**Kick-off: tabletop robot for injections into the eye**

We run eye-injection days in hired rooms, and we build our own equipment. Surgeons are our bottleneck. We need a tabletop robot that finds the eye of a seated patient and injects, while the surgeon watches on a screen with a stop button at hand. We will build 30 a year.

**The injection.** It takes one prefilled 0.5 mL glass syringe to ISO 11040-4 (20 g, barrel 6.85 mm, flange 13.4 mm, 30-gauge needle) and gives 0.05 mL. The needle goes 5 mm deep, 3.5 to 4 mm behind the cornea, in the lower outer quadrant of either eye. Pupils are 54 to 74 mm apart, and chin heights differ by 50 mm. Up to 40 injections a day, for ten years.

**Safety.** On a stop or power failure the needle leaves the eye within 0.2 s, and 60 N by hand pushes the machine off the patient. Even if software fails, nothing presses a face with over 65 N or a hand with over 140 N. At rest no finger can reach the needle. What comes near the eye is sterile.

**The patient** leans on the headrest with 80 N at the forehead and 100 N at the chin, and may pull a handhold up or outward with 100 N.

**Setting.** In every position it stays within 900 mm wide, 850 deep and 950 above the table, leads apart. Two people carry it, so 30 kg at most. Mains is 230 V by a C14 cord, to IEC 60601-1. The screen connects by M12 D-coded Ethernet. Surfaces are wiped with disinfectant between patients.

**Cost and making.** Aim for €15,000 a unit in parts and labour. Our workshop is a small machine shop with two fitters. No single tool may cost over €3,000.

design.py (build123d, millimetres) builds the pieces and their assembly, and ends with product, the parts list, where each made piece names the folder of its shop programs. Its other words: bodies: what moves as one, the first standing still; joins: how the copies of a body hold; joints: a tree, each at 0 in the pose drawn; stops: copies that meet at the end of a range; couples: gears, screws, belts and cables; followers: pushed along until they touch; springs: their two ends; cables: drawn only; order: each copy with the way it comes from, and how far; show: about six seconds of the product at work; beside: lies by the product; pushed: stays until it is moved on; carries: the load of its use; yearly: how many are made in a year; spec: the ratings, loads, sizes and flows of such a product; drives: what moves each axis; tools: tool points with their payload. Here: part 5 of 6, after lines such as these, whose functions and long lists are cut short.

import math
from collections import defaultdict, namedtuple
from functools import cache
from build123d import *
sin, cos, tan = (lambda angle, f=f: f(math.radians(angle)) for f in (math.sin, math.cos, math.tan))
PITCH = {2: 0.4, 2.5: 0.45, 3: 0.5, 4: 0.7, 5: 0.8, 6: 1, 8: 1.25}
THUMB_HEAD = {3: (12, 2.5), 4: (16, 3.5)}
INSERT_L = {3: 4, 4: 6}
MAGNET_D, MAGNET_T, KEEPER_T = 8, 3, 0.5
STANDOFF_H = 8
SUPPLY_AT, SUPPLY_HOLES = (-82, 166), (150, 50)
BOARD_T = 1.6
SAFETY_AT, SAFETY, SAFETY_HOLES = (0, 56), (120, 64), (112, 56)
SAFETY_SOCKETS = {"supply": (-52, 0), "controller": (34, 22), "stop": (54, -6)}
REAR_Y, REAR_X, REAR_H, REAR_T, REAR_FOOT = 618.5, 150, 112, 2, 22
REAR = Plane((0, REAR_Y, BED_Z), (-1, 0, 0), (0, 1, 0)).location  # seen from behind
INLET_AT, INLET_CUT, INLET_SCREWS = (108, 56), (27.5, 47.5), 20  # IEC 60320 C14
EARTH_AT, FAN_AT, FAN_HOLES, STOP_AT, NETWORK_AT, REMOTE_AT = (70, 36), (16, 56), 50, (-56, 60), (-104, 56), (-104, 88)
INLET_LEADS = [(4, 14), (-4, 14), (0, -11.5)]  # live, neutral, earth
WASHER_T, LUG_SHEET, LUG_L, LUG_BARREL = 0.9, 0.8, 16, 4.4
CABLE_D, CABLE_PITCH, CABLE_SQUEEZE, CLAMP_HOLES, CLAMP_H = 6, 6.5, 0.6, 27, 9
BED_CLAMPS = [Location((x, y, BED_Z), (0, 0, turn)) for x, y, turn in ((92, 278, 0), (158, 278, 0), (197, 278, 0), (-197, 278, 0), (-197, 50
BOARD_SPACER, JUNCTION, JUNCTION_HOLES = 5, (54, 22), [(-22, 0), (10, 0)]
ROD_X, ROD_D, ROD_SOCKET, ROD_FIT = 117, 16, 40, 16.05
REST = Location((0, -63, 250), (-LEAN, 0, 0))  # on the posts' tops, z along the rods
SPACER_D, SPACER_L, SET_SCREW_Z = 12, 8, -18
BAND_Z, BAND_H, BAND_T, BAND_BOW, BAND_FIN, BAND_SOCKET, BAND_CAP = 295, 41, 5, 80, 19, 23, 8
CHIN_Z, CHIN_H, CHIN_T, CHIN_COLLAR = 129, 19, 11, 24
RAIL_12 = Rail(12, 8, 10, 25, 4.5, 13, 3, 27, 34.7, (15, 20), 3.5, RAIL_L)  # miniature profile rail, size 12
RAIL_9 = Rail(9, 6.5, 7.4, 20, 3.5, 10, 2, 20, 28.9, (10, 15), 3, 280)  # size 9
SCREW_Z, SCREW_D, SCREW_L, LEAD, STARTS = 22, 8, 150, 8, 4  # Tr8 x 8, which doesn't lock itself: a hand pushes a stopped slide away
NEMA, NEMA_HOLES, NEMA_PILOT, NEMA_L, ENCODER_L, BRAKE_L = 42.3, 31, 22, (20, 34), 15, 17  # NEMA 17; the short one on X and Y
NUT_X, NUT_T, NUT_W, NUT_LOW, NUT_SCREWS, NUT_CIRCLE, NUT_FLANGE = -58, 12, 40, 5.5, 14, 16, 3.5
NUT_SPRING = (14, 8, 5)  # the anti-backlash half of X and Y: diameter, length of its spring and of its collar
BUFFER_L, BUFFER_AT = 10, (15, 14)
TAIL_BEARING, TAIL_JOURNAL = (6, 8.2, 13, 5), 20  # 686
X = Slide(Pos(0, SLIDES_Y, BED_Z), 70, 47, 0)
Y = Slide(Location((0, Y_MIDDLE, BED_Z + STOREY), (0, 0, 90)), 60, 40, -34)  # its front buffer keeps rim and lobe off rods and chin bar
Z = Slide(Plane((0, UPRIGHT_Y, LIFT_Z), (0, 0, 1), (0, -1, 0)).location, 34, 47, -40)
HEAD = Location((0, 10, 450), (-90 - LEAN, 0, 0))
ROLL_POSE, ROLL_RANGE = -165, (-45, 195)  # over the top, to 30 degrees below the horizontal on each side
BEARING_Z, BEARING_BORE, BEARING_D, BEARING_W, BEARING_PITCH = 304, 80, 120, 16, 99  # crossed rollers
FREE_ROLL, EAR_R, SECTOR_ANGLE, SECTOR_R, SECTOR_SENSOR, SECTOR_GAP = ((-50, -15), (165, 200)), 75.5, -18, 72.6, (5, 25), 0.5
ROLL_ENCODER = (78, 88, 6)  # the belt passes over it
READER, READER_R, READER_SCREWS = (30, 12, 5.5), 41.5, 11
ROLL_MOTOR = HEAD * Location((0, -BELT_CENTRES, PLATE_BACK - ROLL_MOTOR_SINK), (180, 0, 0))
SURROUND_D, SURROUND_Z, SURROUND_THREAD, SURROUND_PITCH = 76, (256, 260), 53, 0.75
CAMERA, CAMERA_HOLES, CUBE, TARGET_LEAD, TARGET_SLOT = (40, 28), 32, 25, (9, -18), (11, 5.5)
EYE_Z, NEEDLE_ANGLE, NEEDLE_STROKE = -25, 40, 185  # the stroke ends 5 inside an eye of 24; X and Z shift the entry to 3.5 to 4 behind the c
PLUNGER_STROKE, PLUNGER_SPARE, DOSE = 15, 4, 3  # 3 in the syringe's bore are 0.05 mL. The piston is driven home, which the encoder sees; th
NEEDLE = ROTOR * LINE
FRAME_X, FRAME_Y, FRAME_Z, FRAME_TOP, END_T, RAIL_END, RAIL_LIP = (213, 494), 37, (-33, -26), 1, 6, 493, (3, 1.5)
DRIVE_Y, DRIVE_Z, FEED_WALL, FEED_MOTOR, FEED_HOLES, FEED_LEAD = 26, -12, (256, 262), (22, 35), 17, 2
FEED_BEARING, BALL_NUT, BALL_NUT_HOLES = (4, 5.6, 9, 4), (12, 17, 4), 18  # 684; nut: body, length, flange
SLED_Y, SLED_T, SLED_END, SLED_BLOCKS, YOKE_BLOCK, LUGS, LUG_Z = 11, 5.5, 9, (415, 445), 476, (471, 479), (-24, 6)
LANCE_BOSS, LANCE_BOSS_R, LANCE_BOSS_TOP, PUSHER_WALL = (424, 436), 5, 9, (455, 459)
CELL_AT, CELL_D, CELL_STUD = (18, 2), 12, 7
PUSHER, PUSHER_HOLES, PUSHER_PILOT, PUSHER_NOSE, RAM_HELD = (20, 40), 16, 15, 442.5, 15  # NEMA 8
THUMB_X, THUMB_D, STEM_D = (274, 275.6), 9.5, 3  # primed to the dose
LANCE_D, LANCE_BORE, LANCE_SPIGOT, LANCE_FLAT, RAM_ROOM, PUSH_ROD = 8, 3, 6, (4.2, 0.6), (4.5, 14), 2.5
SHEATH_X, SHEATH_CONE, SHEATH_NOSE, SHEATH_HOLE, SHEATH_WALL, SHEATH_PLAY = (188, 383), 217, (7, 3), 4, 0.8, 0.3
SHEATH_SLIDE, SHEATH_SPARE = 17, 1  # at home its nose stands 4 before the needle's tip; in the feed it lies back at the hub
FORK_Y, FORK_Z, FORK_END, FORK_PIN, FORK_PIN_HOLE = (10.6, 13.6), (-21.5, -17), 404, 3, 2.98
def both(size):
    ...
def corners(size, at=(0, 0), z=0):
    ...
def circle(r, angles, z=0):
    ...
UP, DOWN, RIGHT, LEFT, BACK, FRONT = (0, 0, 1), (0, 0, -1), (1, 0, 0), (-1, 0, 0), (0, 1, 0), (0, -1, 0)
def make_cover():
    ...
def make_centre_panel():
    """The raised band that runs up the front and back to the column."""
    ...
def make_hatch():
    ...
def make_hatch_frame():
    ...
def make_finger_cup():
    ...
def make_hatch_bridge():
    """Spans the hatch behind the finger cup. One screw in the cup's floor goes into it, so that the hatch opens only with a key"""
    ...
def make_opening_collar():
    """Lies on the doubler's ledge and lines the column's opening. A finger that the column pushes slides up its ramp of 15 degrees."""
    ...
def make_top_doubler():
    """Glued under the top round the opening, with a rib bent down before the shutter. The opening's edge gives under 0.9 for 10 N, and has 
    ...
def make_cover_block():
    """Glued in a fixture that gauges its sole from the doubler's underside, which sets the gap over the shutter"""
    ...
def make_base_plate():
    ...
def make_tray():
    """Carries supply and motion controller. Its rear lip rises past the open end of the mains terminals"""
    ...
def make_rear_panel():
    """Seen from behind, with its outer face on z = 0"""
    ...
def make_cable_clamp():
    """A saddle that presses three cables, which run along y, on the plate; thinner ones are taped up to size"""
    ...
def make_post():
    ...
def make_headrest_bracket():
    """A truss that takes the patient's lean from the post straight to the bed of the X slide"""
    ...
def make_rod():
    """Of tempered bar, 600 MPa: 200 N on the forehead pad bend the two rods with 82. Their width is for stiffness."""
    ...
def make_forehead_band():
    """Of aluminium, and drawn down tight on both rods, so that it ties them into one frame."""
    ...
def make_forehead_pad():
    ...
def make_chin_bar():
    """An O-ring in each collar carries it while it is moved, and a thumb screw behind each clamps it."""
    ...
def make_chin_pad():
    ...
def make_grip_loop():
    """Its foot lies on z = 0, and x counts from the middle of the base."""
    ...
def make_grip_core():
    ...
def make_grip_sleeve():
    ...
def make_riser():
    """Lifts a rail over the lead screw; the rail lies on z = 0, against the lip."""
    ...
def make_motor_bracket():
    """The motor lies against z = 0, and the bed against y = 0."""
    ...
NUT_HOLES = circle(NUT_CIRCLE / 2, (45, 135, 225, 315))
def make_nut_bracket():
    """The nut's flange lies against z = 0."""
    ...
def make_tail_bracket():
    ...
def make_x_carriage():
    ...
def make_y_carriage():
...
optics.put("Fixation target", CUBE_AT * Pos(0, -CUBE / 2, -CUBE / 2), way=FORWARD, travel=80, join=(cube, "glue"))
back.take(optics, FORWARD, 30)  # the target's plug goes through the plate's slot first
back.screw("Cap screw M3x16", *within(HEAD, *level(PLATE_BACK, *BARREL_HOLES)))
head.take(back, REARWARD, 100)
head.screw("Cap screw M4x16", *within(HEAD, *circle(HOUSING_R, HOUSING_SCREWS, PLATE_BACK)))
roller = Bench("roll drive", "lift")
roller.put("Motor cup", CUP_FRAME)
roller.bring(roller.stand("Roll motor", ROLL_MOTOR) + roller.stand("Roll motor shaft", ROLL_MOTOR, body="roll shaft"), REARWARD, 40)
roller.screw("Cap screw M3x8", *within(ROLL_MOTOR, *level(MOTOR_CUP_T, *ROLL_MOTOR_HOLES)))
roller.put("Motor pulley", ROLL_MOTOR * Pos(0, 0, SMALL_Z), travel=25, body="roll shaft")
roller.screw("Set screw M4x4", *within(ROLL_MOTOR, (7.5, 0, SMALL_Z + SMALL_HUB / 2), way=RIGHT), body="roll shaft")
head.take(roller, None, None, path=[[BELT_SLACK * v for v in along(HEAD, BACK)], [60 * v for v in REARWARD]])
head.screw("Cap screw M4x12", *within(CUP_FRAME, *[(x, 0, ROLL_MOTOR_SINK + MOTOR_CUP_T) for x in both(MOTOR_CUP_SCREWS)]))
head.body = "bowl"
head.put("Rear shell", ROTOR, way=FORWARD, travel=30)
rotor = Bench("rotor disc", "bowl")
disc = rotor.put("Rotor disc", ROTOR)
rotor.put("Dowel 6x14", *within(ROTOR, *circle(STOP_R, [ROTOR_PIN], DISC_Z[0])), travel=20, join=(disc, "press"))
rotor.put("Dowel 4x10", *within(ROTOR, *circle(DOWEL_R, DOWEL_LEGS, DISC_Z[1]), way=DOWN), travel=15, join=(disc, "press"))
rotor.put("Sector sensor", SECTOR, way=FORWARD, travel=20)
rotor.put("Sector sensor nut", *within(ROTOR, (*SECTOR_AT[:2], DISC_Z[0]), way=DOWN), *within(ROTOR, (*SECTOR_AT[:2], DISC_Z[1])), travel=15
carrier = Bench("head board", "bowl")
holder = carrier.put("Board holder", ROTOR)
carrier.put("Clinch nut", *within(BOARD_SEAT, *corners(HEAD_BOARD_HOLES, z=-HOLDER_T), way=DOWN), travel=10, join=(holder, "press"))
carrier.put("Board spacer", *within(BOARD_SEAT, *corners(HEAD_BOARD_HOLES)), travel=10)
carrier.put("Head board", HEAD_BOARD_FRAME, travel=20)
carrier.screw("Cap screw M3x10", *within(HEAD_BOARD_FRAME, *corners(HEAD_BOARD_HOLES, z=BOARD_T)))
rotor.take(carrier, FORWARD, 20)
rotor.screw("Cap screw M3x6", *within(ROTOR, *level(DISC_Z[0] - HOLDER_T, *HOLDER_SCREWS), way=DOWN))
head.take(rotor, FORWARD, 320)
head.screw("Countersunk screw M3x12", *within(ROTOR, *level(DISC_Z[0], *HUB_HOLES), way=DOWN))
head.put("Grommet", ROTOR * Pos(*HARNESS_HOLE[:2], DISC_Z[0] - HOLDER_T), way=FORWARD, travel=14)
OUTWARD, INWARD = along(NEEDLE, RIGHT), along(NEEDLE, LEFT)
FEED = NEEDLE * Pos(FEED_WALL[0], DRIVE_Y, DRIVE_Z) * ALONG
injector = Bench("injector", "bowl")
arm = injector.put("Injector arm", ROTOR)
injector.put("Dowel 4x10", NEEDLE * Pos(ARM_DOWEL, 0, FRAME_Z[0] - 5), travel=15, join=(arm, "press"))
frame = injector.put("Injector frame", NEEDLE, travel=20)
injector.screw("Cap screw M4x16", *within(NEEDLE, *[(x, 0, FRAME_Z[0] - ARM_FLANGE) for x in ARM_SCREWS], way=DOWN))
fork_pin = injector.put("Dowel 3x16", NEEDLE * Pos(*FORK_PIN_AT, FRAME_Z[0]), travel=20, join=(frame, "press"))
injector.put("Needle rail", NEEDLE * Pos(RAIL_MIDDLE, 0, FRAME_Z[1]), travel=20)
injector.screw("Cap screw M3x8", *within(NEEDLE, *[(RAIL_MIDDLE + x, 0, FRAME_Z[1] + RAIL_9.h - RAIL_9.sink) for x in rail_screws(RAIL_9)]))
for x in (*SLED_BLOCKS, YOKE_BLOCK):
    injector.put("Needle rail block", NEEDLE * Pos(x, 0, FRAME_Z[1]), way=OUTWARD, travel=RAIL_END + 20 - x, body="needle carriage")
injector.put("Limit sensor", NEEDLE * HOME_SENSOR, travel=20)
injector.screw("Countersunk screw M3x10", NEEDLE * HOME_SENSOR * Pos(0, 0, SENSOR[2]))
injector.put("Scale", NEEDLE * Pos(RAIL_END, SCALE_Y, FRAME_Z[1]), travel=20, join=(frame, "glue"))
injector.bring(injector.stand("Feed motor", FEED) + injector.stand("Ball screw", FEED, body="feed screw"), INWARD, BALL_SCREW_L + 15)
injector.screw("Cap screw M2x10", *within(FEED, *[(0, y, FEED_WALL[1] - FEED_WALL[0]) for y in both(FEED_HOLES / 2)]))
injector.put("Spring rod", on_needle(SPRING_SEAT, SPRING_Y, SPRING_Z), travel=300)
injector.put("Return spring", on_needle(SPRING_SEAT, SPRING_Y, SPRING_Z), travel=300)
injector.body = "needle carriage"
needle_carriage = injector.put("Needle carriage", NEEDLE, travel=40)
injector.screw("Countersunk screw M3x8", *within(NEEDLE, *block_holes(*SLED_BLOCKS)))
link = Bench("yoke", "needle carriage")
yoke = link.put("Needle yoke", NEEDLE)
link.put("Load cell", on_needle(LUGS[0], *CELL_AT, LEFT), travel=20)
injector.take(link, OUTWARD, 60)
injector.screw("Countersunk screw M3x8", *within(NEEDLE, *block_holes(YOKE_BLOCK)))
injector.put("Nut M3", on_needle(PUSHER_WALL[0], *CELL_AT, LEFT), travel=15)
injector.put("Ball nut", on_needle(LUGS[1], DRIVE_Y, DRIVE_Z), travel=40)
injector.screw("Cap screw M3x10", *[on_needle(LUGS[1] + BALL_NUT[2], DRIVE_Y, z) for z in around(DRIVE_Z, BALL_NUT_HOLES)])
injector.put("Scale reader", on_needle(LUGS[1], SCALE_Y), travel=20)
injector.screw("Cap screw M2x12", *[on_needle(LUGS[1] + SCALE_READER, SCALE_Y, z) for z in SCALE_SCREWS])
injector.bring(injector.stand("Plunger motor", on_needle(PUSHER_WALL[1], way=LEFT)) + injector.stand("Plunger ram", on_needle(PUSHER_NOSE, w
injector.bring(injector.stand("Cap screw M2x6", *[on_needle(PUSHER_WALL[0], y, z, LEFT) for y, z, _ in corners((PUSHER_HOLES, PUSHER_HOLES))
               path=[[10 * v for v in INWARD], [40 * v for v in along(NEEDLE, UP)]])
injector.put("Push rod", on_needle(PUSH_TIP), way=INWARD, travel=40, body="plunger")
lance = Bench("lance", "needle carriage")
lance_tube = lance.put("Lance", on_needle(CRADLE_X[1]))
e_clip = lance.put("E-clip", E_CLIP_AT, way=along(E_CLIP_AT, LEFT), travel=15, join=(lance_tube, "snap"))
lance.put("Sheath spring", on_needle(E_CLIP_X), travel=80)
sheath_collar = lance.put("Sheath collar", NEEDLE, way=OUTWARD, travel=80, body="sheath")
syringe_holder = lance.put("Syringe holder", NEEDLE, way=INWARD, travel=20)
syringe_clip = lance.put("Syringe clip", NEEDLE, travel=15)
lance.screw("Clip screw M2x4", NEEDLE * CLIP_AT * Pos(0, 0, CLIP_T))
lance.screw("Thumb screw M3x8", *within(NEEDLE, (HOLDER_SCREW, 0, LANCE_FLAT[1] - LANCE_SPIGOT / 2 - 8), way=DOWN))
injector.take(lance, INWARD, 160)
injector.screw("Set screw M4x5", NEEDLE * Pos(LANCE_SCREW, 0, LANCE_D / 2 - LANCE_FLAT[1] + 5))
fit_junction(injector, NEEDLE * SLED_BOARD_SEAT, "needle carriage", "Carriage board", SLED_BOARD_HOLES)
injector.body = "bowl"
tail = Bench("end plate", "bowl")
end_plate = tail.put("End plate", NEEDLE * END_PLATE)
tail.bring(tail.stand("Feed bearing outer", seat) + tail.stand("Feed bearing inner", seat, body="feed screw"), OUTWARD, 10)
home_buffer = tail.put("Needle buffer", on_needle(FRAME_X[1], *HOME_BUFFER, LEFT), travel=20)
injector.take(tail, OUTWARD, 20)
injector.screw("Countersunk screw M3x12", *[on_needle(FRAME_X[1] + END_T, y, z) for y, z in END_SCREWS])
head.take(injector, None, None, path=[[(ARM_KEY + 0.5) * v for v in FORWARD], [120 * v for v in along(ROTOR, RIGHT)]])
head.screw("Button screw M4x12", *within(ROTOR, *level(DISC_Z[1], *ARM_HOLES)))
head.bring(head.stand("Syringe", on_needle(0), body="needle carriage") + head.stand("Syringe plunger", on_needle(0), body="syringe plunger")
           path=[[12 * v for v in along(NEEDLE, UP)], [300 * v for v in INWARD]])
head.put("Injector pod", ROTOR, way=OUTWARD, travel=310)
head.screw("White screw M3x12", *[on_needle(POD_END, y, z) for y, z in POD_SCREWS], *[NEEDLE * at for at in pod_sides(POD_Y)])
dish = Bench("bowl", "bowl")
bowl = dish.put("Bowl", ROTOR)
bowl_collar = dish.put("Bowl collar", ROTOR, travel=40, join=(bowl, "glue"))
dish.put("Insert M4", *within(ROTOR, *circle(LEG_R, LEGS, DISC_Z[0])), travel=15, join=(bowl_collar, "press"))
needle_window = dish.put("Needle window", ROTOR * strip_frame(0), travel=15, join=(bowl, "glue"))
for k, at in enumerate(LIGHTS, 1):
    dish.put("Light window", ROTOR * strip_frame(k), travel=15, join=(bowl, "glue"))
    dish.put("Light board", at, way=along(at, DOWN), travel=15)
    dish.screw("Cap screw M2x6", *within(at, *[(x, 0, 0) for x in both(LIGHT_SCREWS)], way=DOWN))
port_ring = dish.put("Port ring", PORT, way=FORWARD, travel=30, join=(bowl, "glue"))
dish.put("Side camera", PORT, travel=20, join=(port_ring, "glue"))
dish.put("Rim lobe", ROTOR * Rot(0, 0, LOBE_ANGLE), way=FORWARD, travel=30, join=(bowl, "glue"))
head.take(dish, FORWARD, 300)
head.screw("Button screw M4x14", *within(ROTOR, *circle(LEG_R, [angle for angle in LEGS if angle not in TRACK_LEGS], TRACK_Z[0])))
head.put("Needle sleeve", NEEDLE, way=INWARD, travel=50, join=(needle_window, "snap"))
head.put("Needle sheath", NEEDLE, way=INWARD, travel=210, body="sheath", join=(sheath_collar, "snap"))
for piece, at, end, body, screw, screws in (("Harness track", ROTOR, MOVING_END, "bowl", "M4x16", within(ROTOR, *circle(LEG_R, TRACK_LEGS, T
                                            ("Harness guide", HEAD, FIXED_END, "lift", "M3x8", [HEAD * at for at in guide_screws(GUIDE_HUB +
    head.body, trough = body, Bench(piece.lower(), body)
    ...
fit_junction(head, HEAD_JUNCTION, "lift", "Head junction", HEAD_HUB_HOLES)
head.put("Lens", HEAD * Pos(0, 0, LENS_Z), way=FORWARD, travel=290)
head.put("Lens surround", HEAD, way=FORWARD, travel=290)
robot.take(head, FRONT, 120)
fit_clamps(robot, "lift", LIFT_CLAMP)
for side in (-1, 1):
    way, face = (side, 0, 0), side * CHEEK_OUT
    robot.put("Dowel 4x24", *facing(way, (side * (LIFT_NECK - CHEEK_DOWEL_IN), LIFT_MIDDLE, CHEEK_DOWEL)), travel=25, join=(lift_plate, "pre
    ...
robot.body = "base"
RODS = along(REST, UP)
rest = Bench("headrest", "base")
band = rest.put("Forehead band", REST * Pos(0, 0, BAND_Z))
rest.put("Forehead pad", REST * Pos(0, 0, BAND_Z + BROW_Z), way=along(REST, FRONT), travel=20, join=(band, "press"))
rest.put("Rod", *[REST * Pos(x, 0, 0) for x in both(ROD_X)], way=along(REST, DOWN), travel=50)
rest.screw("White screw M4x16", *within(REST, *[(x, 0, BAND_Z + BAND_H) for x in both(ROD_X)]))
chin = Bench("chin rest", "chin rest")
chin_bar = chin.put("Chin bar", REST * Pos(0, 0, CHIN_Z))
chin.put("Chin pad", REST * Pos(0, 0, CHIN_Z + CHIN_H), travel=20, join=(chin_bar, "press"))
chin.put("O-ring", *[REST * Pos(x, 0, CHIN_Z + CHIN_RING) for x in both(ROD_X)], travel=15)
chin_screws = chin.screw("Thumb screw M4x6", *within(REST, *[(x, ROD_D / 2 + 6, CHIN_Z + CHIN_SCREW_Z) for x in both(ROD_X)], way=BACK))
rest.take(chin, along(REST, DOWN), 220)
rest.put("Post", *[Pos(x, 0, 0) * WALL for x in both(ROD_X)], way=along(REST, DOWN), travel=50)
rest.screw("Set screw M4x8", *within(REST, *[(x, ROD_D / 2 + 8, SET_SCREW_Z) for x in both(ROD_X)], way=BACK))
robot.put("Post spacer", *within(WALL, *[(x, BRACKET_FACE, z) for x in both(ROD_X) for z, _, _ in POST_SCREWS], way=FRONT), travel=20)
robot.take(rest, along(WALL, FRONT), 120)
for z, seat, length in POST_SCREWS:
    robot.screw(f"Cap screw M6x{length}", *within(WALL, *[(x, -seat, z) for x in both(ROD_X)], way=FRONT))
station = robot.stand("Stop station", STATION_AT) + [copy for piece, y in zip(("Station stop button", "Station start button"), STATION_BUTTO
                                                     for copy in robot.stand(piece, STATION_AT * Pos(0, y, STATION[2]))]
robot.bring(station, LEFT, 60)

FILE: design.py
if __name__ == "__main__":
    assembly = Compound(children=[
        *[at * make_base_plate() for at in places["Base plate"]],  # Base plate
        *[at * make_foot() for at in places["Foot"]],  # Foot
        *[at * make_grip_core() for at in places["Grip core"]],  # Grip core
        *[at * make_grip_sleeve() for at in places["Grip sleeve"]],  # Grip sleeve
        *[at * make_grip_loop() for at in places["Grip loop"]],  # Grip loop
        *[at * make_grip_foot() for at in places["Grip foot"]],  # Grip foot
        *[at * make_headrest_bracket() for at in places["Headrest bracket"]],  # Headrest bracket
        *[at * make_limit_sensor() for at in places["Limit sensor"]],  # Limit sensor
        *[at * make_motor_bracket() for at in places["Motor bracket"]],  # Motor bracket
        *[at * make_slide_motor(False) for at in places["Slide motor"]],  # Slide motor
        *[at * make_lead_screw() for at in places["Slide screw"]],  # Slide screw
        *[at * make_nut_bracket() for at in places["Nut bracket"]],  # Nut bracket
        *[at * make_lead_nut(True) for at in places["Slide nut"]],  # Slide nut
        *[at * make_buffer(BUFFER_L) for at in places["Buffer"]],  # Buffer
        *[at * make_tail_bracket() for at in places["Tail bracket"]],  # Tail bracket
        *[at * make_ring(TAIL_BEARING[1] + 0.1, TAIL_BEARING[2], 0, TAIL_BEARING[3]) for at in places["Tail bearing outer"]],  # Tail bearing outer
        *[at * make_ring(*TAIL_BEARING[:2], 0, TAIL_BEARING[3]) for at in places["Tail bearing inner"]],  # Tail bearing inner
        *[at * make_slide_junction() for at in places["Slide junction"]],  # Slide junction
        *[at * make_p_clip() for at in places["P-clip"]],  # P-clip
        *[at * make_riser() for at in places["Riser"]],  # Riser
        *[at * make_rail(RAIL_12) for at in places["Rail"]],  # Rail
        *[at * make_rail_block(RAIL_12) for at in places["Rail block"]],  # Rail block
        *[at * make_x_carriage() for at in places["X carriage"]],  # X carriage
        *[at * make_y_carriage() for at in places["Y carriage"]],  # Y carriage
        *[at * make_upright() for at in places["Upright"]],  # Upright
        *[at * make_gusset() for at in places["Gusset"]],  # Gusset
        *[at * make_slide_motor(True) for at in places["Lift motor"]],  # Lift motor
        *[at * make_lead_screw() for at in places["Lift screw"]],  # Lift screw
        *[at * make_lead_nut(False) for at in places["Lift nut"]],  # Lift nut
        *[at * make_cable_clamp() for at in places["Cable clamp"]],  # Cable clamp

        *[at * make_tray() for at in places["Tray"]],  # Tray
        *[at * make_power_supply() for at in places["Power supply"]],  # Power supply
        *[at * make_terminal_cover() for at in places["Terminal cover"]],  # Terminal cover
        *[at * make_standoff() for at in places["Standoff"]],  # Standoff
        *[at * make_nut(3, 5.5, 2.4) for at in places["Nut M3"]],  # Nut M3
        *[at * make_motion_controller() for at in places["Motion controller"]],  # Motion controller
        *[at * make_safety_board() for at in places["Safety board"]],  # Safety board
        *[at * make_computer() for at in places["Vision computer"]],  # Vision computer
        *[at * make_rear_panel() for at in places["Rear panel"]],  # Rear panel
        *[at * make_mains_inlet() for at in places["Mains inlet"]],  # Mains inlet
        *[at * make_inlet_boot() for at in places["Inlet boot"]],  # Inlet boot
        *[at * make_fan() for at in places["Fan"]],  # Fan
        *[at * make_ring(4.1, 7.6, 0, WASHER_T) for at in places["Lock washer"]],  # Lock washer
        *[at * make_earth_lug() for at in places["Earth lug"]],  # Earth lug
        *[at * make_nut(4, 7, 3.2) for at in places["Nut M4"]],  # Nut M4
        *[at * make_lock_nut() for at in places["Lock nut M4"]],  # Lock nut M4
        *[at * make_stop_button() for at in places["Stop button"]],  # Stop button
        *[at * make_ring(22, 29, -6, 0) for at in places["Stop button nut"]],  # Stop button nut
        *[at * make_stop_contacts() for at in places["Stop contacts"]],  # Stop contacts
        *[at * make_network_socket() for at in places["Network socket"]],  # Network socket
        *[at * make_nut(16, 19, 3) for at in places["Network socket nut"]],  # Network socket nut
        *[at * make_network_socket() for at in places["Station socket"]],  # Station socket
        *[at * make_nut(16, 19, 3) for at in places["Station socket nut"]],  # Station socket nut
        *[at * make_stop_station() for at in places["Stop station"]],  # Stop station
        *[at * make_stop_button() for at in places["Station stop button"]],  # Station stop button
        *[at * make_start_button() for at in places["Station start button"]],  # Station start button
        *[at * make_shutter() for at in places["Shutter"]],  # Shutter
        *[at * make_shutter_beam() for at in places["Shutter beam"]],  # Shutter beam
        *[at * make_clinch_nut() for at in places["Clinch nut"]],  # Clinch nut
        *[at * make_lift_plate() for at in places["Lift plate"]],  # Lift plate
        *[at * make_upper_anchor() for at in places["Upper anchor"]],  # Upper anchor
        *[at * make_lower_anchor() for at in places["Lower anchor"]],  # Lower anchor
        *[at * make_balance_spring() for at in places["Balance spring"]],  # Balance spring
        *[at * make_cover() for at in places["Cover"]],  # Cover
        *[at * make_centre_panel() for at in places["Centre panel"]],  # Centre panel
        *[at * make_top_doubler() for at in places["Top doubler"]],  # Top doubler
        *[at * make_opening_collar() for at in places["Opening collar"]],  # Opening collar
        *[at * make_hatch_frame() for at in places["Hatch frame"]],  # Hatch frame
        *[at * make_ring(0, MAGNET_D, 0, MAGNET_T) for at in places["Magnet"]],  # Magnet
        *[at * make_hatch_bridge() for at in places["Hatch bridge"]],  # Hatch bridge
        *[at * make_ring(4, 5, -INSERT_L[4], 0) for at in places["Insert M4"]],  # Insert M4
        *[at * make_cover_block() for at in places["Cover block"]],  # Cover block
        *[at * make_hatch() for at in places["Hatch"]],  # Hatch
        *[at * make_finger_cup() for at in places["Finger cup"]],  # Finger cup
        *[at * make_ring(3.2, 7, 0, KEEPER_T) for at in places["Keeper"]],  # Keeper
        *[at * make_column_sleeve() for at in places["Column sleeve"]],  # Column sleeve
        *[at * make_inner_sleeve() for at in places["Inner sleeve"]],  # Inner sleeve
        *[at * make_ring(3, 4, -INSERT_L[3], 0) for at in places["Insert M3"]],  # Insert M3
        *[at * make_roll_housing() for at in places["Roll housing"]],  # Roll housing
        *[at * make_roll_bearing_outer() for at in places["Roll bearing outer"]],  # Roll bearing outer
        *[at * make_roll_bearing_inner() for at in places["Roll bearing inner"]],  # Roll bearing inner
        *[at * make_clamp_ring() for at in places["Clamp ring"]],  # Clamp ring
        *[at * make_roll_hub() for at in places["Roll hub"]],  # Roll hub
        *[at * make_roll_pulley() for at in places["Roll pulley"]],  # Roll pulley
        *[at * make_ring(*ROLL_ENCODER[:2], 0, ROLL_ENCODER[2]) for at in places["Roll encoder ring"]],  # Roll encoder ring
        *[at * make_optics_plate() for at in places["Optics plate"]],  # Optics plate
        *[at * make_camera() for at in places["Camera"]],  # Camera
        *[at * make_cheek() for at in places["Cheek"]],  # Cheek
        *[at * make_roll_reader() for at in places["Roll encoder reader"]],  # Roll encoder reader
        *[at * make_motor_cup() for at in places["Motor cup"]],  # Motor cup
        *[at * make_roll_motor() for at in places["Roll motor"]],  # Roll motor
        *[at * make_roll_shaft() for at in places["Roll motor shaft"]],  # Roll motor shaft
        *[at * make_motor_pulley() for at in places["Motor pulley"]],  # Motor pulley
        *[at * make_belt() for at in places["Belt"]],  # Belt
        *[at * make_harness_guide() for at in places["Harness guide"]],  # Harness guide
        *[at * make_harness_track() for at in places["Harness track"]],  # Harness track
        *[at * make_harness_clamp() for at in places["Harness clamp"]],  # Harness clamp
        *[at * make_head_junction() for at in places["Head junction"]],  # Head junction
        *[at * make_rear_shell() for at in places["Rear shell"]],  # Rear shell
        *[at * make_rotor_disc() for at in places["Rotor disc"]],  # Rotor disc
        *[at * make_sector_sensor() for at in places["Sector sensor"]],  # Sector sensor
        *[at * make_nut(SECTOR_SENSOR[0], 7, 2.5) for at in places["Sector sensor nut"]],  # Sector sensor nut
        *[at * make_board_holder() for at in places["Board holder"]],  # Board holder
        *[at * make_ring(3.2, 6, 0, BOARD_SPACER) for at in places["Board spacer"]],  # Board spacer
        *[at * make_head_board() for at in places["Head board"]],  # Head board
        *[at * make_grommet() for at in places["Grommet"]],  # Grommet
        *[at * make_injector_arm() for at in places["Injector arm"]],  # Injector arm
        *[at * make_injector_frame() for at in places["Injector frame"]],  # Injector frame
        *[at * make_rail(RAIL_9) for at in places["Needle rail"]],  # Needle rail
        *[at * make_rail_block(RAIL_9) for at in places["Needle rail block"]],  # Needle rail block
        *[at * make_scale() for at in places["Scale"]],  # Scale
        *[at * make_feed_motor() for at in places["Feed motor"]],  # Feed motor
        *[at * make_ball_screw() for at in places["Ball screw"]],  # Ball screw
        *[at * make_spring_rod() for at in places["Spring rod"]],  # Spring rod
        *[at * make_return_spring() for at in places["Return spring"]],  # Return spring
        *[at * make_needle_carriage() for at in places["Needle carriage"]],  # Needle carriage
        *[at * make_needle_yoke() for at in places["Needle yoke"]],  # Needle yoke
        *[at * make_ball_nut() for at in places["Ball nut"]],  # Ball nut
        *[at * make_scale_reader() for at in places["Scale reader"]],  # Scale reader
        *[at * make_plunger_motor() for at in places["Plunger motor"]],  # Plunger motor
        *[at * make_plunger_ram() for at in places["Plunger ram"]],  # Plunger ram
        *[at * make_load_cell() for at in places["Load cell"]],  # Load cell
        *[at * make_syringe_holder() for at in places["Syringe holder"]],  # Syringe holder
        *[at * make_syringe_clip() for at in places["Syringe clip"]],  # Syringe clip
        *[at * make_push_rod() for at in places["Push rod"]],  # Push rod
        *[at * make_lance() for at in places["Lance"]],  # Lance
        *[at * make_e_clip() for at in places["E-clip"]],  # E-clip
        *[at * make_sheath_spring() for at in places["Sheath spring"]],  # Sheath spring
        *[at * make_sheath_collar() for at in places["Sheath collar"]],  # Sheath collar
        *[at * make_needle_sheath() for at in places["Needle sheath"]],  # Needle sheath
        *[at * make_carriage_board() for at in places["Carriage board"]],  # Carriage board
        *[at * make_end_plate() for at in places["End plate"]],  # End plate
        *[at * make_ring(FEED_BEARING[1] + 0.1, FEED_BEARING[2], 0, FEED_BEARING[3]) for at in places["Feed bearing outer"]],  # Feed bearing outer
        *[at * make_ring(*FEED_BEARING[:2], 0, FEED_BEARING[3]) for at in places["Feed bearing inner"]],  # Feed bearing inner
        *[at * make_buffer(FRAME_X[1] - LUGS[1]) for at in places["Needle buffer"]],  # Needle buffer
        *[at * make_syringe() for at in places["Syringe"]],  # Syringe

        *[at * make_syringe_plunger() for at in places["Syringe plunger"]],  # Syringe plunger
        *[at * make_injector_pod() for at in places["Injector pod"]],  # Injector pod
        *[at * make_bowl() for at in places["Bowl"]],  # Bowl
        *[at * make_bowl_collar() for at in places["Bowl collar"]],  # Bowl collar
        *[at * make_needle_window() for at in places["Needle window"]],  # Needle window
        *[at * make_needle_sleeve() for at in places["Needle sleeve"]],  # Needle sleeve
        *[at * make_light_window() for at in places["Light window"]],  # Light window
        *[at * make_light_board() for at in places["Light board"]],  # Light board
        *[at * make_port_ring() for at in places["Port ring"]],  # Port ring
        *[at * make_side_camera() for at in places["Side camera"]],  # Side camera
        *[at * make_rim_lobe() for at in places["Rim lobe"]],  # Rim lobe
        *[at * make_lens_barrel() for at in places["Lens barrel"]],  # Lens barrel
        *[at * make_beam_splitter() for at in places["Beam splitter"]],  # Beam splitter
        *[at * make_fixation_target() for at in places["Fixation target"]],  # Fixation target
        *[at * make_lens() for at in places["Lens"]],  # Lens
        *[at * make_lens_surround() for at in places["Lens surround"]],  # Lens surround
        *[at * make_left_hood() for at in places["Left hood"]],  # Left hood
        *[at * make_right_hood() for at in places["Right hood"]],  # Right hood
        *[at * make_forehead_band() for at in places["Forehead band"]],  # Forehead band
        *[at * make_forehead_pad() for at in places["Forehead pad"]],  # Forehead pad
        *[at * make_rod() for at in places["Rod"]],  # Rod
        *[at * make_chin_bar() for at in places["Chin bar"]],  # Chin bar
        *[at * make_chin_pad() for at in places["Chin pad"]],  # Chin pad
        *[at * make_o_ring(ROD_D, 1.5) for at in places["O-ring"]],  # O-ring
        *[at * make_post() for at in places["Post"]],  # Post
        *[at * make_ring(6.4, SPACER_D, 0, SPACER_L) for at in places["Post spacer"]],  # Post spacer
        *[at * make_button_screw(3, 8) for at in places["Button screw M3x8"]],  # Button screw M3x8
        *[at * make_button_screw(4, 5) for at in places["Button screw M4x5"]],  # Button screw M4x5
        *[at * make_button_screw(4, 8) for at in places["Button screw M4x8"]],  # Button screw M4x8
        *[at * make_button_screw(4, 12) for at in places["Button screw M4x12"]],  # Button screw M4x12
        *[at * make_button_screw(4, 14) for at in places["Button screw M4x14"]],  # Button screw M4x14
        *[at * make_button_screw(4, 16) for at in places["Button screw M4x16"]],  # Button screw M4x16
        *[at * make_button_screw(4, 25) for at in places["Button screw M4x25"]],  # Button screw M4x25
        *[at * make_cap_screw(2, 6) for at in places["Cap screw M2x6"]],  # Cap screw M2x6
        *[at * make_cap_screw(2, 10) for at in places["Cap screw M2x10"]],  # Cap screw M2x10
        *[at * make_cap_screw(2, 12) for at in places["Cap screw M2x12"]],  # Cap screw M2x12
        *[at * make_cap_screw(3, 6) for at in places["Cap screw M3x6"]],  # Cap screw M3x6
        *[at * make_cap_screw(3, 8) for at in places["Cap screw M3x8"]],  # Cap screw M3x8
        *[at * make_cap_screw(3, 10) for at in places["Cap screw M3x10"]],  # Cap screw M3x10
        *[at * make_cap_screw(3, 12) for at in places["Cap screw M3x12"]],  # Cap screw M3x12
        *[at * make_cap_screw(3, 16) for at in places["Cap screw M3x16"]],  # Cap screw M3x16
        *[at * make_cap_screw(3, 20) for at in places["Cap screw M3x20"]],  # Cap screw M3x20
        *[at * make_cap_screw(4, 8) for at in places["Cap screw M4x8"]],  # Cap screw M4x8
        *[at * make_cap_screw(4, 10) for at in places["Cap screw M4x10"]],  # Cap screw M4x10
        *[at * make_cap_screw(4, 12) for at in places["Cap screw M4x12"]],  # Cap screw M4x12
        *[at * make_cap_screw(4, 14) for at in places["Cap screw M4x14"]],  # Cap screw M4x14
        *[at * make_cap_screw(4, 16) for at in places["Cap screw M4x16"]],  # Cap screw M4x16
        *[at * make_cap_screw(4, 20) for at in places["Cap screw M4x20"]],  # Cap screw M4x20
        *[at * make_cap_screw(4, 25) for at in places["Cap screw M4x25"]],  # Cap screw M4x25
        *[at * make_cap_screw(4, 30) for at in places["Cap screw M4x30"]],  # Cap screw M4x30
        *[at * make_cap_screw(4, 40) for at in places["Cap screw M4x40"]],  # Cap screw M4x40
        *[at * make_cap_screw(5, 10) for at in places["Cap screw M5x10"]],  # Cap screw M5x10
        *[at * make_cap_screw(5, 14) for at in places["Cap screw M5x14"]],  # Cap screw M5x14
        *[at * make_cap_screw(6, 20) for at in places["Cap screw M6x20"]],  # Cap screw M6x20
        *[at * make_cap_screw(6, 45) for at in places["Cap screw M6x45"]],  # Cap screw M6x45
        *[at * make_cap_screw(6, 80) for at in places["Cap screw M6x80"]],  # Cap screw M6x80
        *[at * make_cap_screw(2, 4) for at in places["Clip screw M2x4"]],  # Clip screw M2x4
        *[at * make_countersunk_screw(3, 8) for at in places["Countersunk screw M3x8"]],  # Countersunk screw M3x8
        *[at * make_countersunk_screw(3, 10) for at in places["Countersunk screw M3x10"]],  # Countersunk screw M3x10
        *[at * make_countersunk_screw(3, 12) for at in places["Countersunk screw M3x12"]],  # Countersunk screw M3x12
        *[at * make_countersunk_screw(3, 16) for at in places["Countersunk screw M3x16"]],  # Countersunk screw M3x16
        *[at * make_countersunk_screw(4, 16) for at in places["Countersunk screw M4x16"]],  # Countersunk screw M4x16
        *[at * make_countersunk_screw(5, 20) for at in places["Countersunk screw M5x20"]],  # Countersunk screw M5x20
        *[at * make_dowel(FORK_PIN, 16) for at in places["Dowel 3x16"]],  # Dowel 3x16
        *[at * make_dowel(4, 10) for at in places["Dowel 4x10"]],  # Dowel 4x10
        *[at * make_dowel(4, 16) for at in places["Dowel 4x16"]],  # Dowel 4x16
        *[at * make_dowel(4, 24) for at in places["Dowel 4x24"]],  # Dowel 4x24
        *[at * make_dowel(6, 10) for at in places["Dowel 6x10"]],  # Dowel 6x10
        *[at * make_dowel(6, 14) for at in places["Dowel 6x14"]],  # Dowel 6x14
        *[at * make_button_screw(4, 12) for at in places["Earth screw M4x12"]],  # Earth screw M4x12
        *[at * make_set_screw(4, 4) for at in places["Set screw M4x4"]],  # Set screw M4x4
        *[at * make_set_screw(4, 5) for at in places["Set screw M4x5"]],  # Set screw M4x5
        *[at * make_set_screw(4, 8) for at in places["Set screw M4x8"]],  # Set screw M4x8
        *[at * make_thumb_screw(3, 8) for at in places["Thumb screw M3x8"]],  # Thumb screw M3x8
        *[at * make_thumb_screw(4, 6) for at in places["Thumb screw M4x6"]],  # Thumb screw M4x6
        *[at * make_countersunk_screw(3, 8) for at in places["White screw M3x8"]],  # White screw M3x8
        *[at * make_countersunk_screw(3, 12) for at in places["White screw M3x12"]],  # White screw M3x12
        *[at * make_countersunk_screw(4, 16) for at in places["White screw M4x16"]],  # White screw M4x16
        *[at * make_countersunk_screw(6, 16) for at in places["White screw M6x16"]],  # White screw M6x16
    ])


# ================================================================ product
ALUMINIUM, SHEET, STAINLESS = "aluminium 6061-T6", "aluminium 5052-H32", "stainless steel 303"
WHITE, BLUE, BLACK = "white paint", "#1f6fc4 plastic", "black anodised aluminium"
MADE = {
    ("ABS", WHITE): ["Cover", "Centre panel", "Hatch", "Bowl", "Rear shell"],
    ("ABS", "white plastic"): ["Hatch frame", "Top doubler"],
    ("PA12", WHITE): ["Opening collar", "Column sleeve", "Inner sleeve", "Left hood", "Right hood", "Rim lobe", "Injector pod"],
    ("PA12", "#1f6fc4 paint"): ["Finger cup"],
    ("PA12", "grey plastic"): ["Cover block", "Hatch bridge", "Cable clamp", "Bowl collar", "Harness guide", "Harness track", "Harness clamp", "Sheath collar"],
    ("PA12", "#a8a8a6 paint"): ["Needle sleeve"],
    ("resin", "#a8a8a6 plastic"): ["Needle sheath"],
    ("silicone", BLUE): ["Forehead pad", "Chin pad", "Grip sleeve"],
    ("acrylic", "#a8a8a6 plastic"): ["Light window", "Needle window"],
    ("acetal (POM)", "white plastic"): ["Syringe holder", "Spring rod"],
    (ALUMINIUM, WHITE): ["Post", "Chin bar", "Forehead band"],
    (ALUMINIUM, BLACK): ["Base plate", "Lens barrel", "Lens surround", "Port ring", "Optics plate"],
    (ALUMINIUM, "aluminium"): ["Headrest bracket", "Grip core", "Riser", "Motor bracket", "Nut bracket", "Tail bracket", "X carriage", "Y carriage", "Upright", "Gusset", "Lift plate", "Cheek",
                               "Roll housing", "Clamp ring", "Roll hub", "Roll pulley", "Rotor disc", "Injector arm", "Injector frame", "End plate", "Needle carriage", "Needle yoke", "Motor cup"],
    (SHEET, WHITE): ["Grip loop", "Shutter"],
    (SHEET, "aluminium"): ["Tray", "Rear panel", "Board holder", "Shutter beam"],
    (STAINLESS, "stainless steel"): ["Upper anchor", "Lower anchor"],
    ("stainless steel 304", "stainless steel"): ["Lance", "Push rod", "Sheath spring"],
    ("stainless steel 420", "stainless steel"): ["Rod"],
    ("stainless spring steel 301", "stainless steel"): ["Syringe clip"],
    ("spring steel", "steel"): ["Balance spring", "Return spring"],
    ("FR4", "green plastic"): ["Motion controller", "Safety board", "Head board", "Light board", "Slide junction", "Head junction", "Carriage board"],
}
pieces = {name: {"folder": name.lower().replace(" ", "_"), "material": material, "finish": finish} for (material, finish), names in MADE.items() for name in names}


def thread(male, d, start, end, pitch=None):
    return {"male": male, "d": d, "pitch": pitch or PITCH[d], "from": list(start), "to": list(end)}


def sockets(d, points, depth):
    return [thread(False, d, (x, y, z), (x, y, z - depth)) for x, y, z in points]


def on_axis(male, d, z0, z1, pitch=None):
    return thread(male, d, (0, 0, z0), (0, 0, z1), pitch)


def bought(name, sold_as, material, finish, grams, *threads):
    pieces[name] = {"bought": sold_as, "material": material, "finish": finish, "grams": grams, **({"threads": list(threads)} if threads else {})}


pieces["Syringe clip"]["flexible"] = True
pieces["Lens barrel"]["threads"] = [on_axis(False, SURROUND_THREAD, BARREL_FRONT, THREAD_END, SURROUND_PITCH)]
pieces["Lens surround"]["threads"] = [on_axis(True, SURROUND_THREAD, SURROUND_Z[1] + 1.5, LENS_RIM, SURROUND_PITCH)]
pieces["Push rod"]["threads"] = [on_axis(True, PUSH_ROD, PUSH_L - PUSH_THREAD - 1, PUSH_L)]

STANDARDS = {"Cap screw": "ISO4762", "Button screw": "ISO7380", "Earth screw": "ISO7380", "Clip screw": "ISO4762", "Countersunk screw": "ISO10642", "White screw": "ISO10642", "Set screw": "ISO4026",
             "Dowel": "ISO2338", "Nut": "ISO4032", "Lock nut": "ISO10511"}
FINISHES = {"Cap screw": "blackened steel", "Clip screw": "stainless steel", "White screw": WHITE}
for name in places:
    kind, _, size = name.rpartition(" ")
    if kind in STANDARDS and name not in pieces:
        pieces[name] = {"bought": f"{STANDARDS[kind]} {size}", **({"finish": FINISHES[kind]} if kind in FINISHES else {})}
pieces.update({name: {"bought": standard} for name, standard in {
    "Insert M3": "INSERT M3x4", "Insert M4": "INSERT M4x6", "Clinch nut": "CLINCH M3", "Magnet": "MAGNET 8x3", "Keeper": "ISO7089 M3", "O-ring": "ORING 16x1.5", "E-clip": "DIN6799 5",
    "Tail bearing outer": "BEARING 686", "Tail bearing inner": "BEARING 686", "Feed bearing outer": "BEARING 684", "Feed bearing inner": "BEARING 684"}.items()})

bought("Foot", "rubber foot 25 x 12, screw hole M5, 14 kg", "rubber", "black rubber", 6)
bought("Grip foot", "self-adhesive rubber foot 20 x 6", "rubber", "black rubber", 2.5)
bought("Standoff", "brass board pillar M3, 8 high, male to female", "brass", "brass", 1.8, on_axis(True, 3, 0, -6), on_axis(False, 3, STANDOFF_H, STANDOFF_H - 6))
bought("Post spacer", "spacer sleeve 12 x 6.4 x 8, aluminium", "aluminium", "aluminium", 1.7)
bought("Board spacer", "spacer sleeve 6 x 3.2 x 5, aluminium", "aluminium", "aluminium", 0.3)
bought("Buffer", "rubber buffer 10 x 10, one M4 stud", "rubber", "black rubber", 2.5, on_axis(True, 4, 0, -10))
bought("Needle buffer", "rubber buffer 10 x 15, one M4 stud", "rubber", "black rubber", 3, on_axis(True, 4, 0, -10))
for m, length, finish, grams in ((3, 8, "stainless steel", 2.6), (4, 6, WHITE, 5.8)):
    bought(f"Thumb screw M{m}x{length}", f"knurled thumb screw M{m} x {length}, low, head {THUMB_HEAD[m][0]} x {THUMB_HEAD[m][1]}", STAINLESS, finish, grams, on_axis(True, m, 0, -length))

for name, rail, kind, grams in (("Rail", RAIL_12, "standard", (143, 34)), ("Needle rail", RAIL_9, "preloaded, without wipers", (106, 16))):
    sold_as = f"profile rail and carriage miniature {rail.w}, {kind}, {rail.length} long"
    bought(name, sold_as, "bearing steel", "ground steel", grams[0])
    bought(name + " block", sold_as, "bearing steel", "ground steel", grams[1], *sockets(3, corners(rail.holes, z=rail.top), rail.deep))
for kind, size, extra, grams in (("Slide", "17 x 20, 1 A, 0.14 N m", "anti-backlash nut sprung with 10 N", (150, 22)), ("Lift", "17 x 34, 1.3 A, 0.26 N m", "24 V power-off brake of 0.06 N m", (278, 14))):
    sold_as = f"lead screw stepper motor {size}, Tr8 x 8, 150 long, end turned to 6, with 1000-line encoder and {extra}"
    bought(f"{kind} motor", sold_as, "steel", "black paint", grams[0], *sockets(3, corners((NEMA_HOLES, NEMA_HOLES)), 4.5))
    bought(f"{kind} screw", sold_as, "stainless steel 304", "stainless steel", 58, on_axis(True, SCREW_D, 3, SCREW_L - TAIL_JOURNAL, LEAD / STARTS))
    bought(f"{kind} nut", sold_as, "brass", "brass", grams[1], on_axis(False, SCREW_D, -NUT_FLANGE - sum(NUT_SPRING[1:]) * (kind == "Slide"), 10, LEAD / STARTS), *sockets(3, NUT_HOLES, NUT_FLANGE))
bought("Limit sensor", "flat inductive proximity sensor 20 x 8 x 5, 24 V, NPN, 2.5 mm on steel, 1 mm on aluminium", "PBT", "orange plastic", 3)
SECTOR_UNIT = "inductive proximity sensor M5 x 0.5, 25 long, 24 V, NPN, 1.5 mm on steel, 0.7 mm on aluminium"
bought("Sector sensor", SECTOR_UNIT, "stainless steel 304", "stainless steel", 3, on_axis(True, SECTOR_SENSOR[0], 0, -SECTOR_SENSOR[1], 0.5))
bought("Sector sensor nut", SECTOR_UNIT, "brass", "nickel", 0.5, on_axis(False, SECTOR_SENSOR[0], 0, 2.5, 0.5))
for ring, grams in (("outer", 402), ("inner", 298)):
    bought(f"Roll bearing {ring}", "crossed roller bearing 80 x 120 x 16, split outer ring, 42.1 kN", "bearing steel", "ground steel", grams)
ROLL_UNIT = "brushless planetary gear motor 32 mm, 24 V 20 W, three stages, 51:1, 1.3 N m, with encoder, RS-485 driver and power-off brake of 0.04 N m on the motor's shaft"
bought("Roll motor", ROLL_UNIT, "steel", "dark grey paint", 362, *sockets(3, ROLL_MOTOR_HOLES, 5))
bought("Roll motor shaft", ROLL_UNIT, "steel", "steel", 14)
bought("Motor pulley", "timing pulley HTD 3M, 24 teeth, 9 mm belt, bore 8", "aluminium", "aluminium", 14, thread(False, 4, (8, 0, SMALL_HUB / 2), (4, 0, SMALL_HUB / 2)))
bought("Belt", "timing belt HTD 3M, 9 wide, endless, 339 long, 113 teeth", "rubber", "black rubber", 7)
bought("Roll encoder ring", "axial magnetic encoder ring 88 x 78, absolute", "steel", "blackened steel", 50)
bought("Roll encoder reader", "magnetic encoder read head 30 x 12, absolute 18 bit, 5 V supply, 3.3 V signals", "aluminium", "blue plastic", 5, *sockets(2, [(x, 0, 0) for x in both(READER_SCREWS)], 4))
FEED_UNIT = "ball screw 6 x 2 on a 22 mm DC servo motor, 24 V 9 W, 10 mN m, with encoder"
bought("Feed motor", FEED_UNIT, "steel", "black paint", 62, *sockets(2, [(0, y, 0) for y in both(FEED_HOLES / 2)], 4.5))
bought("Ball screw", FEED_UNIT, "bearing steel", "ground steel", 48)
bought("Ball nut", FEED_UNIT, "bearing steel", "ground steel", 16)
PLUNGER_UNIT = "captive linear stepper actuator 20 mm, 0.5 A, 1 mm lead, 19 stroke, 30 N, with encoder and home sensor"
bought("Plunger motor", PLUNGER_UNIT, "steel", "black paint", 70, *sockets(2, corners((PUSHER_HOLES, PUSHER_HOLES)), 3))
bought("Plunger ram", PLUNGER_UNIT, "stainless steel 304", "stainless steel", 3, on_axis(False, PUSH_ROD, 0, -PUSH_THREAD - 1))
CELL_L = LUGS[0] - PUSHER_WALL[1]
bought("Load cell", "in-line load cell 12 x 12 with two M3 studs, 50 N, 350 ohm bridge", "stainless steel 304", "stainless steel", 8,
       on_axis(True, 3, 0, -CELL_STUD), on_axis(True, 3, CELL_L, CELL_L + CELL_STUD))
bought("Scale", "magnetic scale strip 6 x 1, 200 long, with reference mark, self-adhesive", "ferrite on steel", "dark grey plastic", 5)
bought("Scale reader", "linear magnetic encoder read head, 5 um, with index, 5 V", "aluminium", "blue plastic", 2)
SYRINGE = "prefilled glass syringe 0.5 mL with 30-gauge needle"
bought("Syringe", SYRINGE, "glass", "clear", 3)
bought("Syringe plunger", SYRINGE, "PP", "grey plastic", 0.5)
bought("Lens", "cemented objective lens 50 mm, f 300 mm, coated for visible and near infrared", "glass", "#0c1a10 glass", 39)
bought("Beam splitter", "beam splitter cube 25 mm", "glass", "clear", 39)
bought("Fixation target", "green LED fixation cross with mask and lens, virtual image 250 behind it, 5 V 10 mA", "PC", "green plastic", 1.5)
bought("Camera", "USB tracking camera 40 x 40 x 28 with lens, 5 V 2 W", "aluminium", "black paint", 85, *[thread(False, 3, at, (*at[:2], 5)) for at in corners((CAMERA_HOLES, CAMERA_HOLES))])
bought("Side camera", "USB camera module 14 x 18 with lens, 5 V 0.6 W", "aluminium", "black plastic", 6)
SUPPLY_UNIT = "enclosed medical power supply 24 V 200 W, 8.8 A, 215 x 115 x 30"
bought("Power supply", SUPPLY_UNIT, "aluminium", "aluminium", 660, *[thread(False, 4, at, (*at[:2], 4)) for at in corners(SUPPLY_HOLES)])
bought("Terminal cover", SUPPLY_UNIT, "PC", "clear", 3)
bought("Vision computer", "fanless vision computer 80 x 110 x 40, 24 V 20 W, USB and Ethernet", "aluminium", "dark grey paint", 420)
bought("Mains inlet", "IEC appliance inlet with switch and fuse, C14, 10 A, screwed", "PA6", "black plastic", 30)
STOP_UNIT = "latching mushroom stop switch for a 22 mm hole, 2 NC, 3 A"
bought("Stop button", STOP_UNIT, "PA6", "red plastic", 28, on_axis(True, 22, -13, -0.5, 1.5))
bought("Stop button nut", STOP_UNIT, "PA6", "grey plastic", 4, on_axis(False, 22, -6, 0, 1.5))
bought("Stop contacts", STOP_UNIT, "PA6", "grey plastic", 28)
bought("Lock washer", "spring lock washer M4, DIN 127 B, 4.1 x 7.6 x 0.9", "zinc steel", "zinc steel", 0.2)
bought("Earth lug", "ring terminal M4 for two wires of 1 mm2", "copper", "tin", 1)
bought("Grommet", "slit rubber grommet for a 14 mm hole and a 4.5 mm cable, groove 9.5 wide", "rubber", "black rubber", 2)
bought("P-clip", "nylon P-clip 6 mm, 10 wide, M4, black", "PA6", "black plastic", 0.65)
bought("Inlet boot", "insulating boot for a C14 inlet with switch", "rubber", "black rubber", 18)
bought("Fan", "axial fan 60 x 60 x 15, 24 V 1.6 W, 28 m3/h", "PBT", "black plastic", 41)
NETWORK_UNIT = "circular connector M12 D, 4 pins, panel, front mount"
bought("Network socket", NETWORK_UNIT, "brass", "nickel", 21, on_axis(True, 16, -15, 0, 1.5))
bought("Network socket nut", NETWORK_UNIT, "brass", "nickel", 3, on_axis(False, 16, 0, 3, 1.5))
REMOTE_UNIT = "M12 panel socket, A-coded, 8 poles, on an M16 thread"
bought("Station socket", REMOTE_UNIT, "brass", "nickel", 21, on_axis(True, 16, -15, 0, 1.5))
bought("Station socket nut", REMOTE_UNIT, "brass", "nickel", 3, on_axis(False, 16, 0, 3, 1.5))
STATION_UNIT = "control station 68 x 106 with latching mushroom stop switch, 2 NC, and start button, 1 NO, on a 3 m lead with M12 plug"
bought("Stop station", STATION_UNIT, "ABS", "yellow plastic", 165)
bought("Station stop button", STATION_UNIT, "PA6", "red plastic", 28)
bought("Station start button", STATION_UNIT, "PA6", "green plastic", 15)

WORKING_HEIGHT, WORKING_DEPTH, EYE_X = 69, 7, 32  # the lift and the Y that bring the needle's line to an eye, which lies 32 from the middle
# From 60 of lift up, or 30 of Y back, the bowl clears the headrest in every pose. Parked lower, its rim stands round the forehead band, so the controller homes Y to the rear, then Z, then X.
# After a stop, 40 N push X or Y slowly away. The brake of Z holds 87 N, so a hand lifts the head against it.
SLIDE_JOINTS = [("x", X, x_drive, "base", "x carriage", (21, 29), 30), ("y", Y, y_drive, "x carriage", "y carriage", (21, 29), 30), ("z", Z, z_drive, "y carriage", "lift", (80, 93), 15)]
joints, stops, couples, drives = [], [], [], []
for axis, slide, parts, fixed, moving, (rated, peak), speed in SLIDE_JOINTS:
    way, at, ends = along(slide.frame, RIGHT), spot(slide.frame, NUT_X, 0, SCREW_Z), [end - slide.stands for end in both(slide.stroke)]
    joints += [{"name": axis, "type": "slide", "on": fixed, "moves": moving, "at": at, "axis": way, "range": ends, **({"after": {"z": WORKING_HEIGHT}} if slide is X else {})},
               {"name": f"{axis} screw", "type": "hinge", "on": fixed, "moves": f"{axis} screw", "at": at, "axis": way}]
    stops += [{"joint": axis, "at": end, "between": pair} for end, pair in zip(ends, parts["stops"])]
    couples.append({"follows": f"{axis} screw", "drive": axis, "ratio": -360 / LEAD, "starts": STARTS, "between": [parts["screw"], parts["nut"]], "unit": True})
    drives.append({"joint": axis, "by": [parts["motor"], parts["screw"]], "rated": rated, "peak": peak, "speed": speed, "brake": slide is Z})
joints += [
    {"name": "roll", "type": "hinge", "on": "lift", "moves": "bowl", "at": spot(HEAD, 0, 0, BEARING_Z), "axis": REARWARD, "range": ROLL_RANGE},
    {"name": "roll shaft", "type": "hinge", "on": "lift", "moves": "roll shaft", "at": spot(ROLL_MOTOR, 0, 0, 0), "axis": REARWARD},
    {"name": "needle", "type": "slide", "on": "bowl", "moves": "needle carriage", "at": spot(NEEDLE, YOKE_BLOCK, 0, SLED_Z), "axis": INWARD, "range": [0, NEEDLE_STROKE]},
    {"name": "feed screw", "type": "hinge", "on": "bowl", "moves": "feed screw", "at": spot(FEED, 0, 0, 0), "axis": INWARD},
    {"name": "plunger", "type": "slide", "on": "needle carriage", "moves": "plunger", "at": spot(NEEDLE, PUSHER_NOSE, 0, 0), "axis": INWARD, "range": [0, PLUNGER_STROKE]},
    {"name": "dose", "type": "slide", "on": "needle carriage", "moves": "syringe plunger", "at": spot(NEEDLE, THUMB_X[1], 0, 0), "axis": INWARD, "range": [THUMB_X[1] - PUSH_TIP, DOSE]},
    {"name": "sheath", "type": "slide", "on": "needle carriage", "moves": "sheath", "at": spot(NEEDLE, SHEATH_X[1], 0, 0), "axis": OUTWARD, "range": [-SHEATH_SPARE, SHEATH_SLIDE]},
    {"name": "chin height", "type": "slide", "on": "base", "moves": "chin rest", "at": spot(REST, 0, 0, CHIN_Z), "axis": RODS, "range": [-CHIN_Z, BAND_Z - CHIN_Z - CHIN_H], "holds_by": [chin_screws[0], "Rod-1"]},
]
stops += [{"joint": "needle", "at": 0, "between": [yoke, home_buffer]}, {"joint": "needle", "at": NEEDLE_STROKE, "between": [yoke, frame]},
          {"joint": "dose", "at": DOSE, "between": ["Syringe plunger-1", "Syringe-1"]},
          {"joint": "sheath", "at": -SHEATH_SPARE, "between": [sheath_collar, e_clip]}, {"joint": "sheath", "at": SHEATH_SLIDE, "between": [sheath_collar, needle_carriage]},
          {"joint": "chin height", "at": -CHIN_Z, "between": [chin_bar, "Post-1"]}, {"joint": "chin height", "at": BAND_Z - CHIN_Z - CHIN_H, "between": [chin_bar, band]}]
couples += [{"follows": "roll shaft", "drive": "roll", "between": ["Motor pulley-1", roll_pulley], "belt": "Belt-1"},
            {"follows": "feed screw", "drive": "needle", "ratio": -360 / FEED_LEAD, "between": ["Ball screw-1", "Ball nut-1"], "unit": True}]
drives += [{"joint": "roll", "by": ["Roll motor-1", "Roll motor shaft-1"], "rated": 4.8, "peak": 6, "speed": 30, "brake": True},  # it carries the injector, which hangs to one side of the axis
           {"joint": "needle", "by": ["Feed motor-1", "Ball screw-1"], "rated": 18, "peak": 18, "speed": 100},  # at the driver's limit of 0.3 A; spring and friction leave 5 N for the eye
           {"joint": "plunger", "by": ["Plunger motor-1", "Plunger ram-1"], "rated": 30, "peak": 30, "speed": 2}]

# Rails, all from the 24 V 8.8 A supply behind the fused, switched inlet (230 V, 1 A; earth goes to the stud on the rear panel, on to a screw in the base plate, and on to the supply):
#   24 V drives, 3 A: through fuse F1 (4 A) and the force-guided relays K1 and K2 of the safety board. Each relay hangs on one channel of both stop buttons
#     (rear panel and station; F3, 0.5 A) and holds itself; only the station's start button pulls them in. Both drop when either processor stops pulsing its watchdog for 25 ms.
#     Their break contacts tell the controller, which forgets its commands. Without this rail both brakes close and the spring withdraws the needle.
#     K2 then lays the rail on R4 (15 ohms), which brakes the feed motor through its driver's diodes, so that the yoke meets its buffer at about 45 mm/s.
#   24 V logic, 1.5 A: through fuse F2 (2 A) to motion controller, vision computer and fan. Both rails reach the controller on 8 x 0.5 mm2.
#   Branches, each with its fuse on the controller: slides and brake F1 (1.5 A), roll F2 (2 A), the rotor's drives F3 (1 A), limit sensors F4 (0.5 A), the rotor's logic and lights F5 (0.75 A).
#     The trunks are 12 x 0.25 mm2 (3 A a core) on contacts of 3 A and more; the rotor's harness is 10 x 0.14 mm2 (2 A a core), with a return for each rail.
#   5 V, 1 A each: one converter on the motion controller and one on the head board, for processors and encoders. The controller's also feeds the side camera, through a 0.5 A fuse.
#   USB 2.0, 0.5 A: from the computer, for hub and main camera.
# X, Y and Z (steppers, set to 0.4, 0.4 and 0.9 A a phase, on X and Y by fixed resistors): drivers A2 to A4 of the motion controller. One trunk each leads to that slide's junction,
#   which the motor with its encoder and the two limit sensors plug into. The Z brake (0.2 A) hangs on Q1, through the same trunk.
# Roll (brushless, 1.2 A, held to 1.5 A, which spares the belt): its own driver, with brake output, on J3 of the head junction, with RS-485. The absolute ring's reader
#   is on J7, and the fixation cross on J6. The encoders of slides, feed and plunger have open collectors, pulled up to 3.3 V; on the head board with 1 k and 1 nF.
#   The bus has a TVS array at each board's connector: D3 on the motion controller, D1 on the head board. R17 and R18 of the motion controller hold it high while nobody sends.
# Needle feed (DC servo, held to 0.3 A by R2) and its encoder: U2 of the head board, by the feed cable. Its home sensor plugs into J6, and the scale's mark zeroes it.
#   The sector sensor, on J7, must hold Q2 off for U2 to feed at all.
# Plunger (stepper, 0.5 A): A2 of the head board, by a flat cable of 4 ways. Its encoder and home sensor, the scale reader and the load cell plug into the carriage board,
#   which digitises the cell; a flat cable of 15 ways, with grounds beside the scale's lines, takes them to the head board.
# Lights (7 x 20 mA): Q1 of the head board. Cameras: USB, by the hub on the head junction.
# The computer commands the motion controller by USB, and runs the fan. The surgeon's screen is outside, on the network socket.
# Each lead ends in a keyed plug, and the thinner ones have a sleeve under each clamp; these are not drawn
cables, BEND = [], 3.3  # diameters


def run(body, *points, frame=HERE):
    return [(body, (frame * Pos(*point)).position) for point in points]


def lay(d, way, finish="black rubber"):
    """A cable along straight runs, with a bend at each corner."""
    def note(body, point, heading):
        if not through or (point - Vector(through[-1][1])).length > 0.5:
            through.append([body, [round(v, 2) for v in point], [round(v, 4) for v in heading]])

    through, headings = [], [(b - a).normalized() for (_, a), (_, b) in zip(way, way[1:])]
    note(*way[0], headings[0])
    for (body, corner), before, after in zip(way[1:], headings, headings[1:]):
        reach = BEND * d * tan(before.get_angle(after) / 2)
        note(body, corner - before * reach, before)
        note(body, corner + after * reach, after)
    note(*way[-1], headings[-1])
    cables.append({"d": d, "finish": finish, "through": through})


def plug(frame, socket, rise, body="base"):
    """Straight up from a socket on a board."""
    return run(body, (*socket, BOARD_T), (*socket, rise), frame=frame)


def edge_plug(frame, socket, d, out, body):
    """Level with a board, from a socket at its edge."""
    return run(body, *[(socket[0] + k * out[0], socket[1] + k * out[1], BOARD_T + d / 2 + 0.2) for k in (0, 1)], frame=frame)


def groove(clamp, k, *ys, body="base"):
    return run(body, *[(k * CABLE_PITCH, y, CABLE_D / 2) for y in ys], frame=clamp)


def terminal(k, out):
    x, y = TERMINALS[k]
    return run("base", (x + out, y, 20.7), (x + 3, y, 20.7), frame=SUPPLY_FRAME)


def around_axis(body, frame, r, z, angles):
    return run(body, *circle(r, angles, z), frame=frame)


ARCH_CLAMP, RIGHT_CLAMP, MAINS_FRONT, MAINS_REAR = BED_CLAMPS[1:5]

# mains and supply
LUG_MOUTH = (EARTH_AT[0], EARTH_AT[1] + LUG_L, -REAR_T - WASHER_T - LUG_BARREL / 2)
from_inlet = [run("base", (x, y, -32), (x, y, z), frame=REAR * Pos(*INLET_AT)) for (x, y), z in zip(INLET_LEADS, (-52, -58, -44))]
from_plate = [run("base", (LUG_L, y, -1.1), (LUG_L + out, y, -1.1), frame=PLATE_LUG) for y, out in ((-1, 12), (1, 18))]
CORD_REAR, CORD_FRONT = Vector(-146, 560, 70), Vector(-204, 243, 40)  # between them the mains runs as a sheathed cord
lay(CABLE_D, run("base", CORD_REAR, (-176, 560, 70)) + groove(MAINS_REAR, 0, 34) + groove(MAINS_FRONT, 0, -13) + run("base", CORD_FRONT), "grey plastic")
for k, (colour, start, (u, v)) in enumerate(zip(("brown", "blue", "green and yellow"), (*from_inlet[:2], from_plate[0]), ((1.3, 0.8), (-1.3, 0.8), (0, -1.5)))):
    lay(2.5, start + run("base", CORD_REAR + (14, u, v), CORD_REAR + (0, u, v)), f"{colour} plastic")
    lay(2.5, run("base", CORD_FRONT + (u, 0, v), (-204 - 3 * k, 229, TRAY_TOP + 20.7)) + terminal(k, 23 + 3 * k), f"{colour} plastic")
lay(2.5, run("base", LUG_MOUTH, (EARTH_AT[0], 70, LUG_MOUTH[2]), (EARTH_AT[0], 70, -33.5), (EARTH_AT[0], 3, -33.5), frame=REAR) + from_plate[1][::-1], "green and yellow plastic")
lay(2.5, from_inlet[2] + run("base", (84, 62, -44), (78, 66, -12), LUG_MOUTH, frame=REAR), "green and yellow plastic")
for k, colour, lane in ((5, "black", 0), (8, "red", 4)):
    x, y = SAFETY_SOCKETS["supply"]
    lay(2.5, terminal(k, 26 - lane)[::-1] + run("base", (-207 + lane, 93 + lane, 50), (-84 + lane, 93 + lane, 50), (-84 + lane, SAFETY_AT[1] + y + lane - 2, 50))
        + plug(SAFETY_FRAME, (x, y + lane - 2), 22)[::-1], f"{colour} plastic")
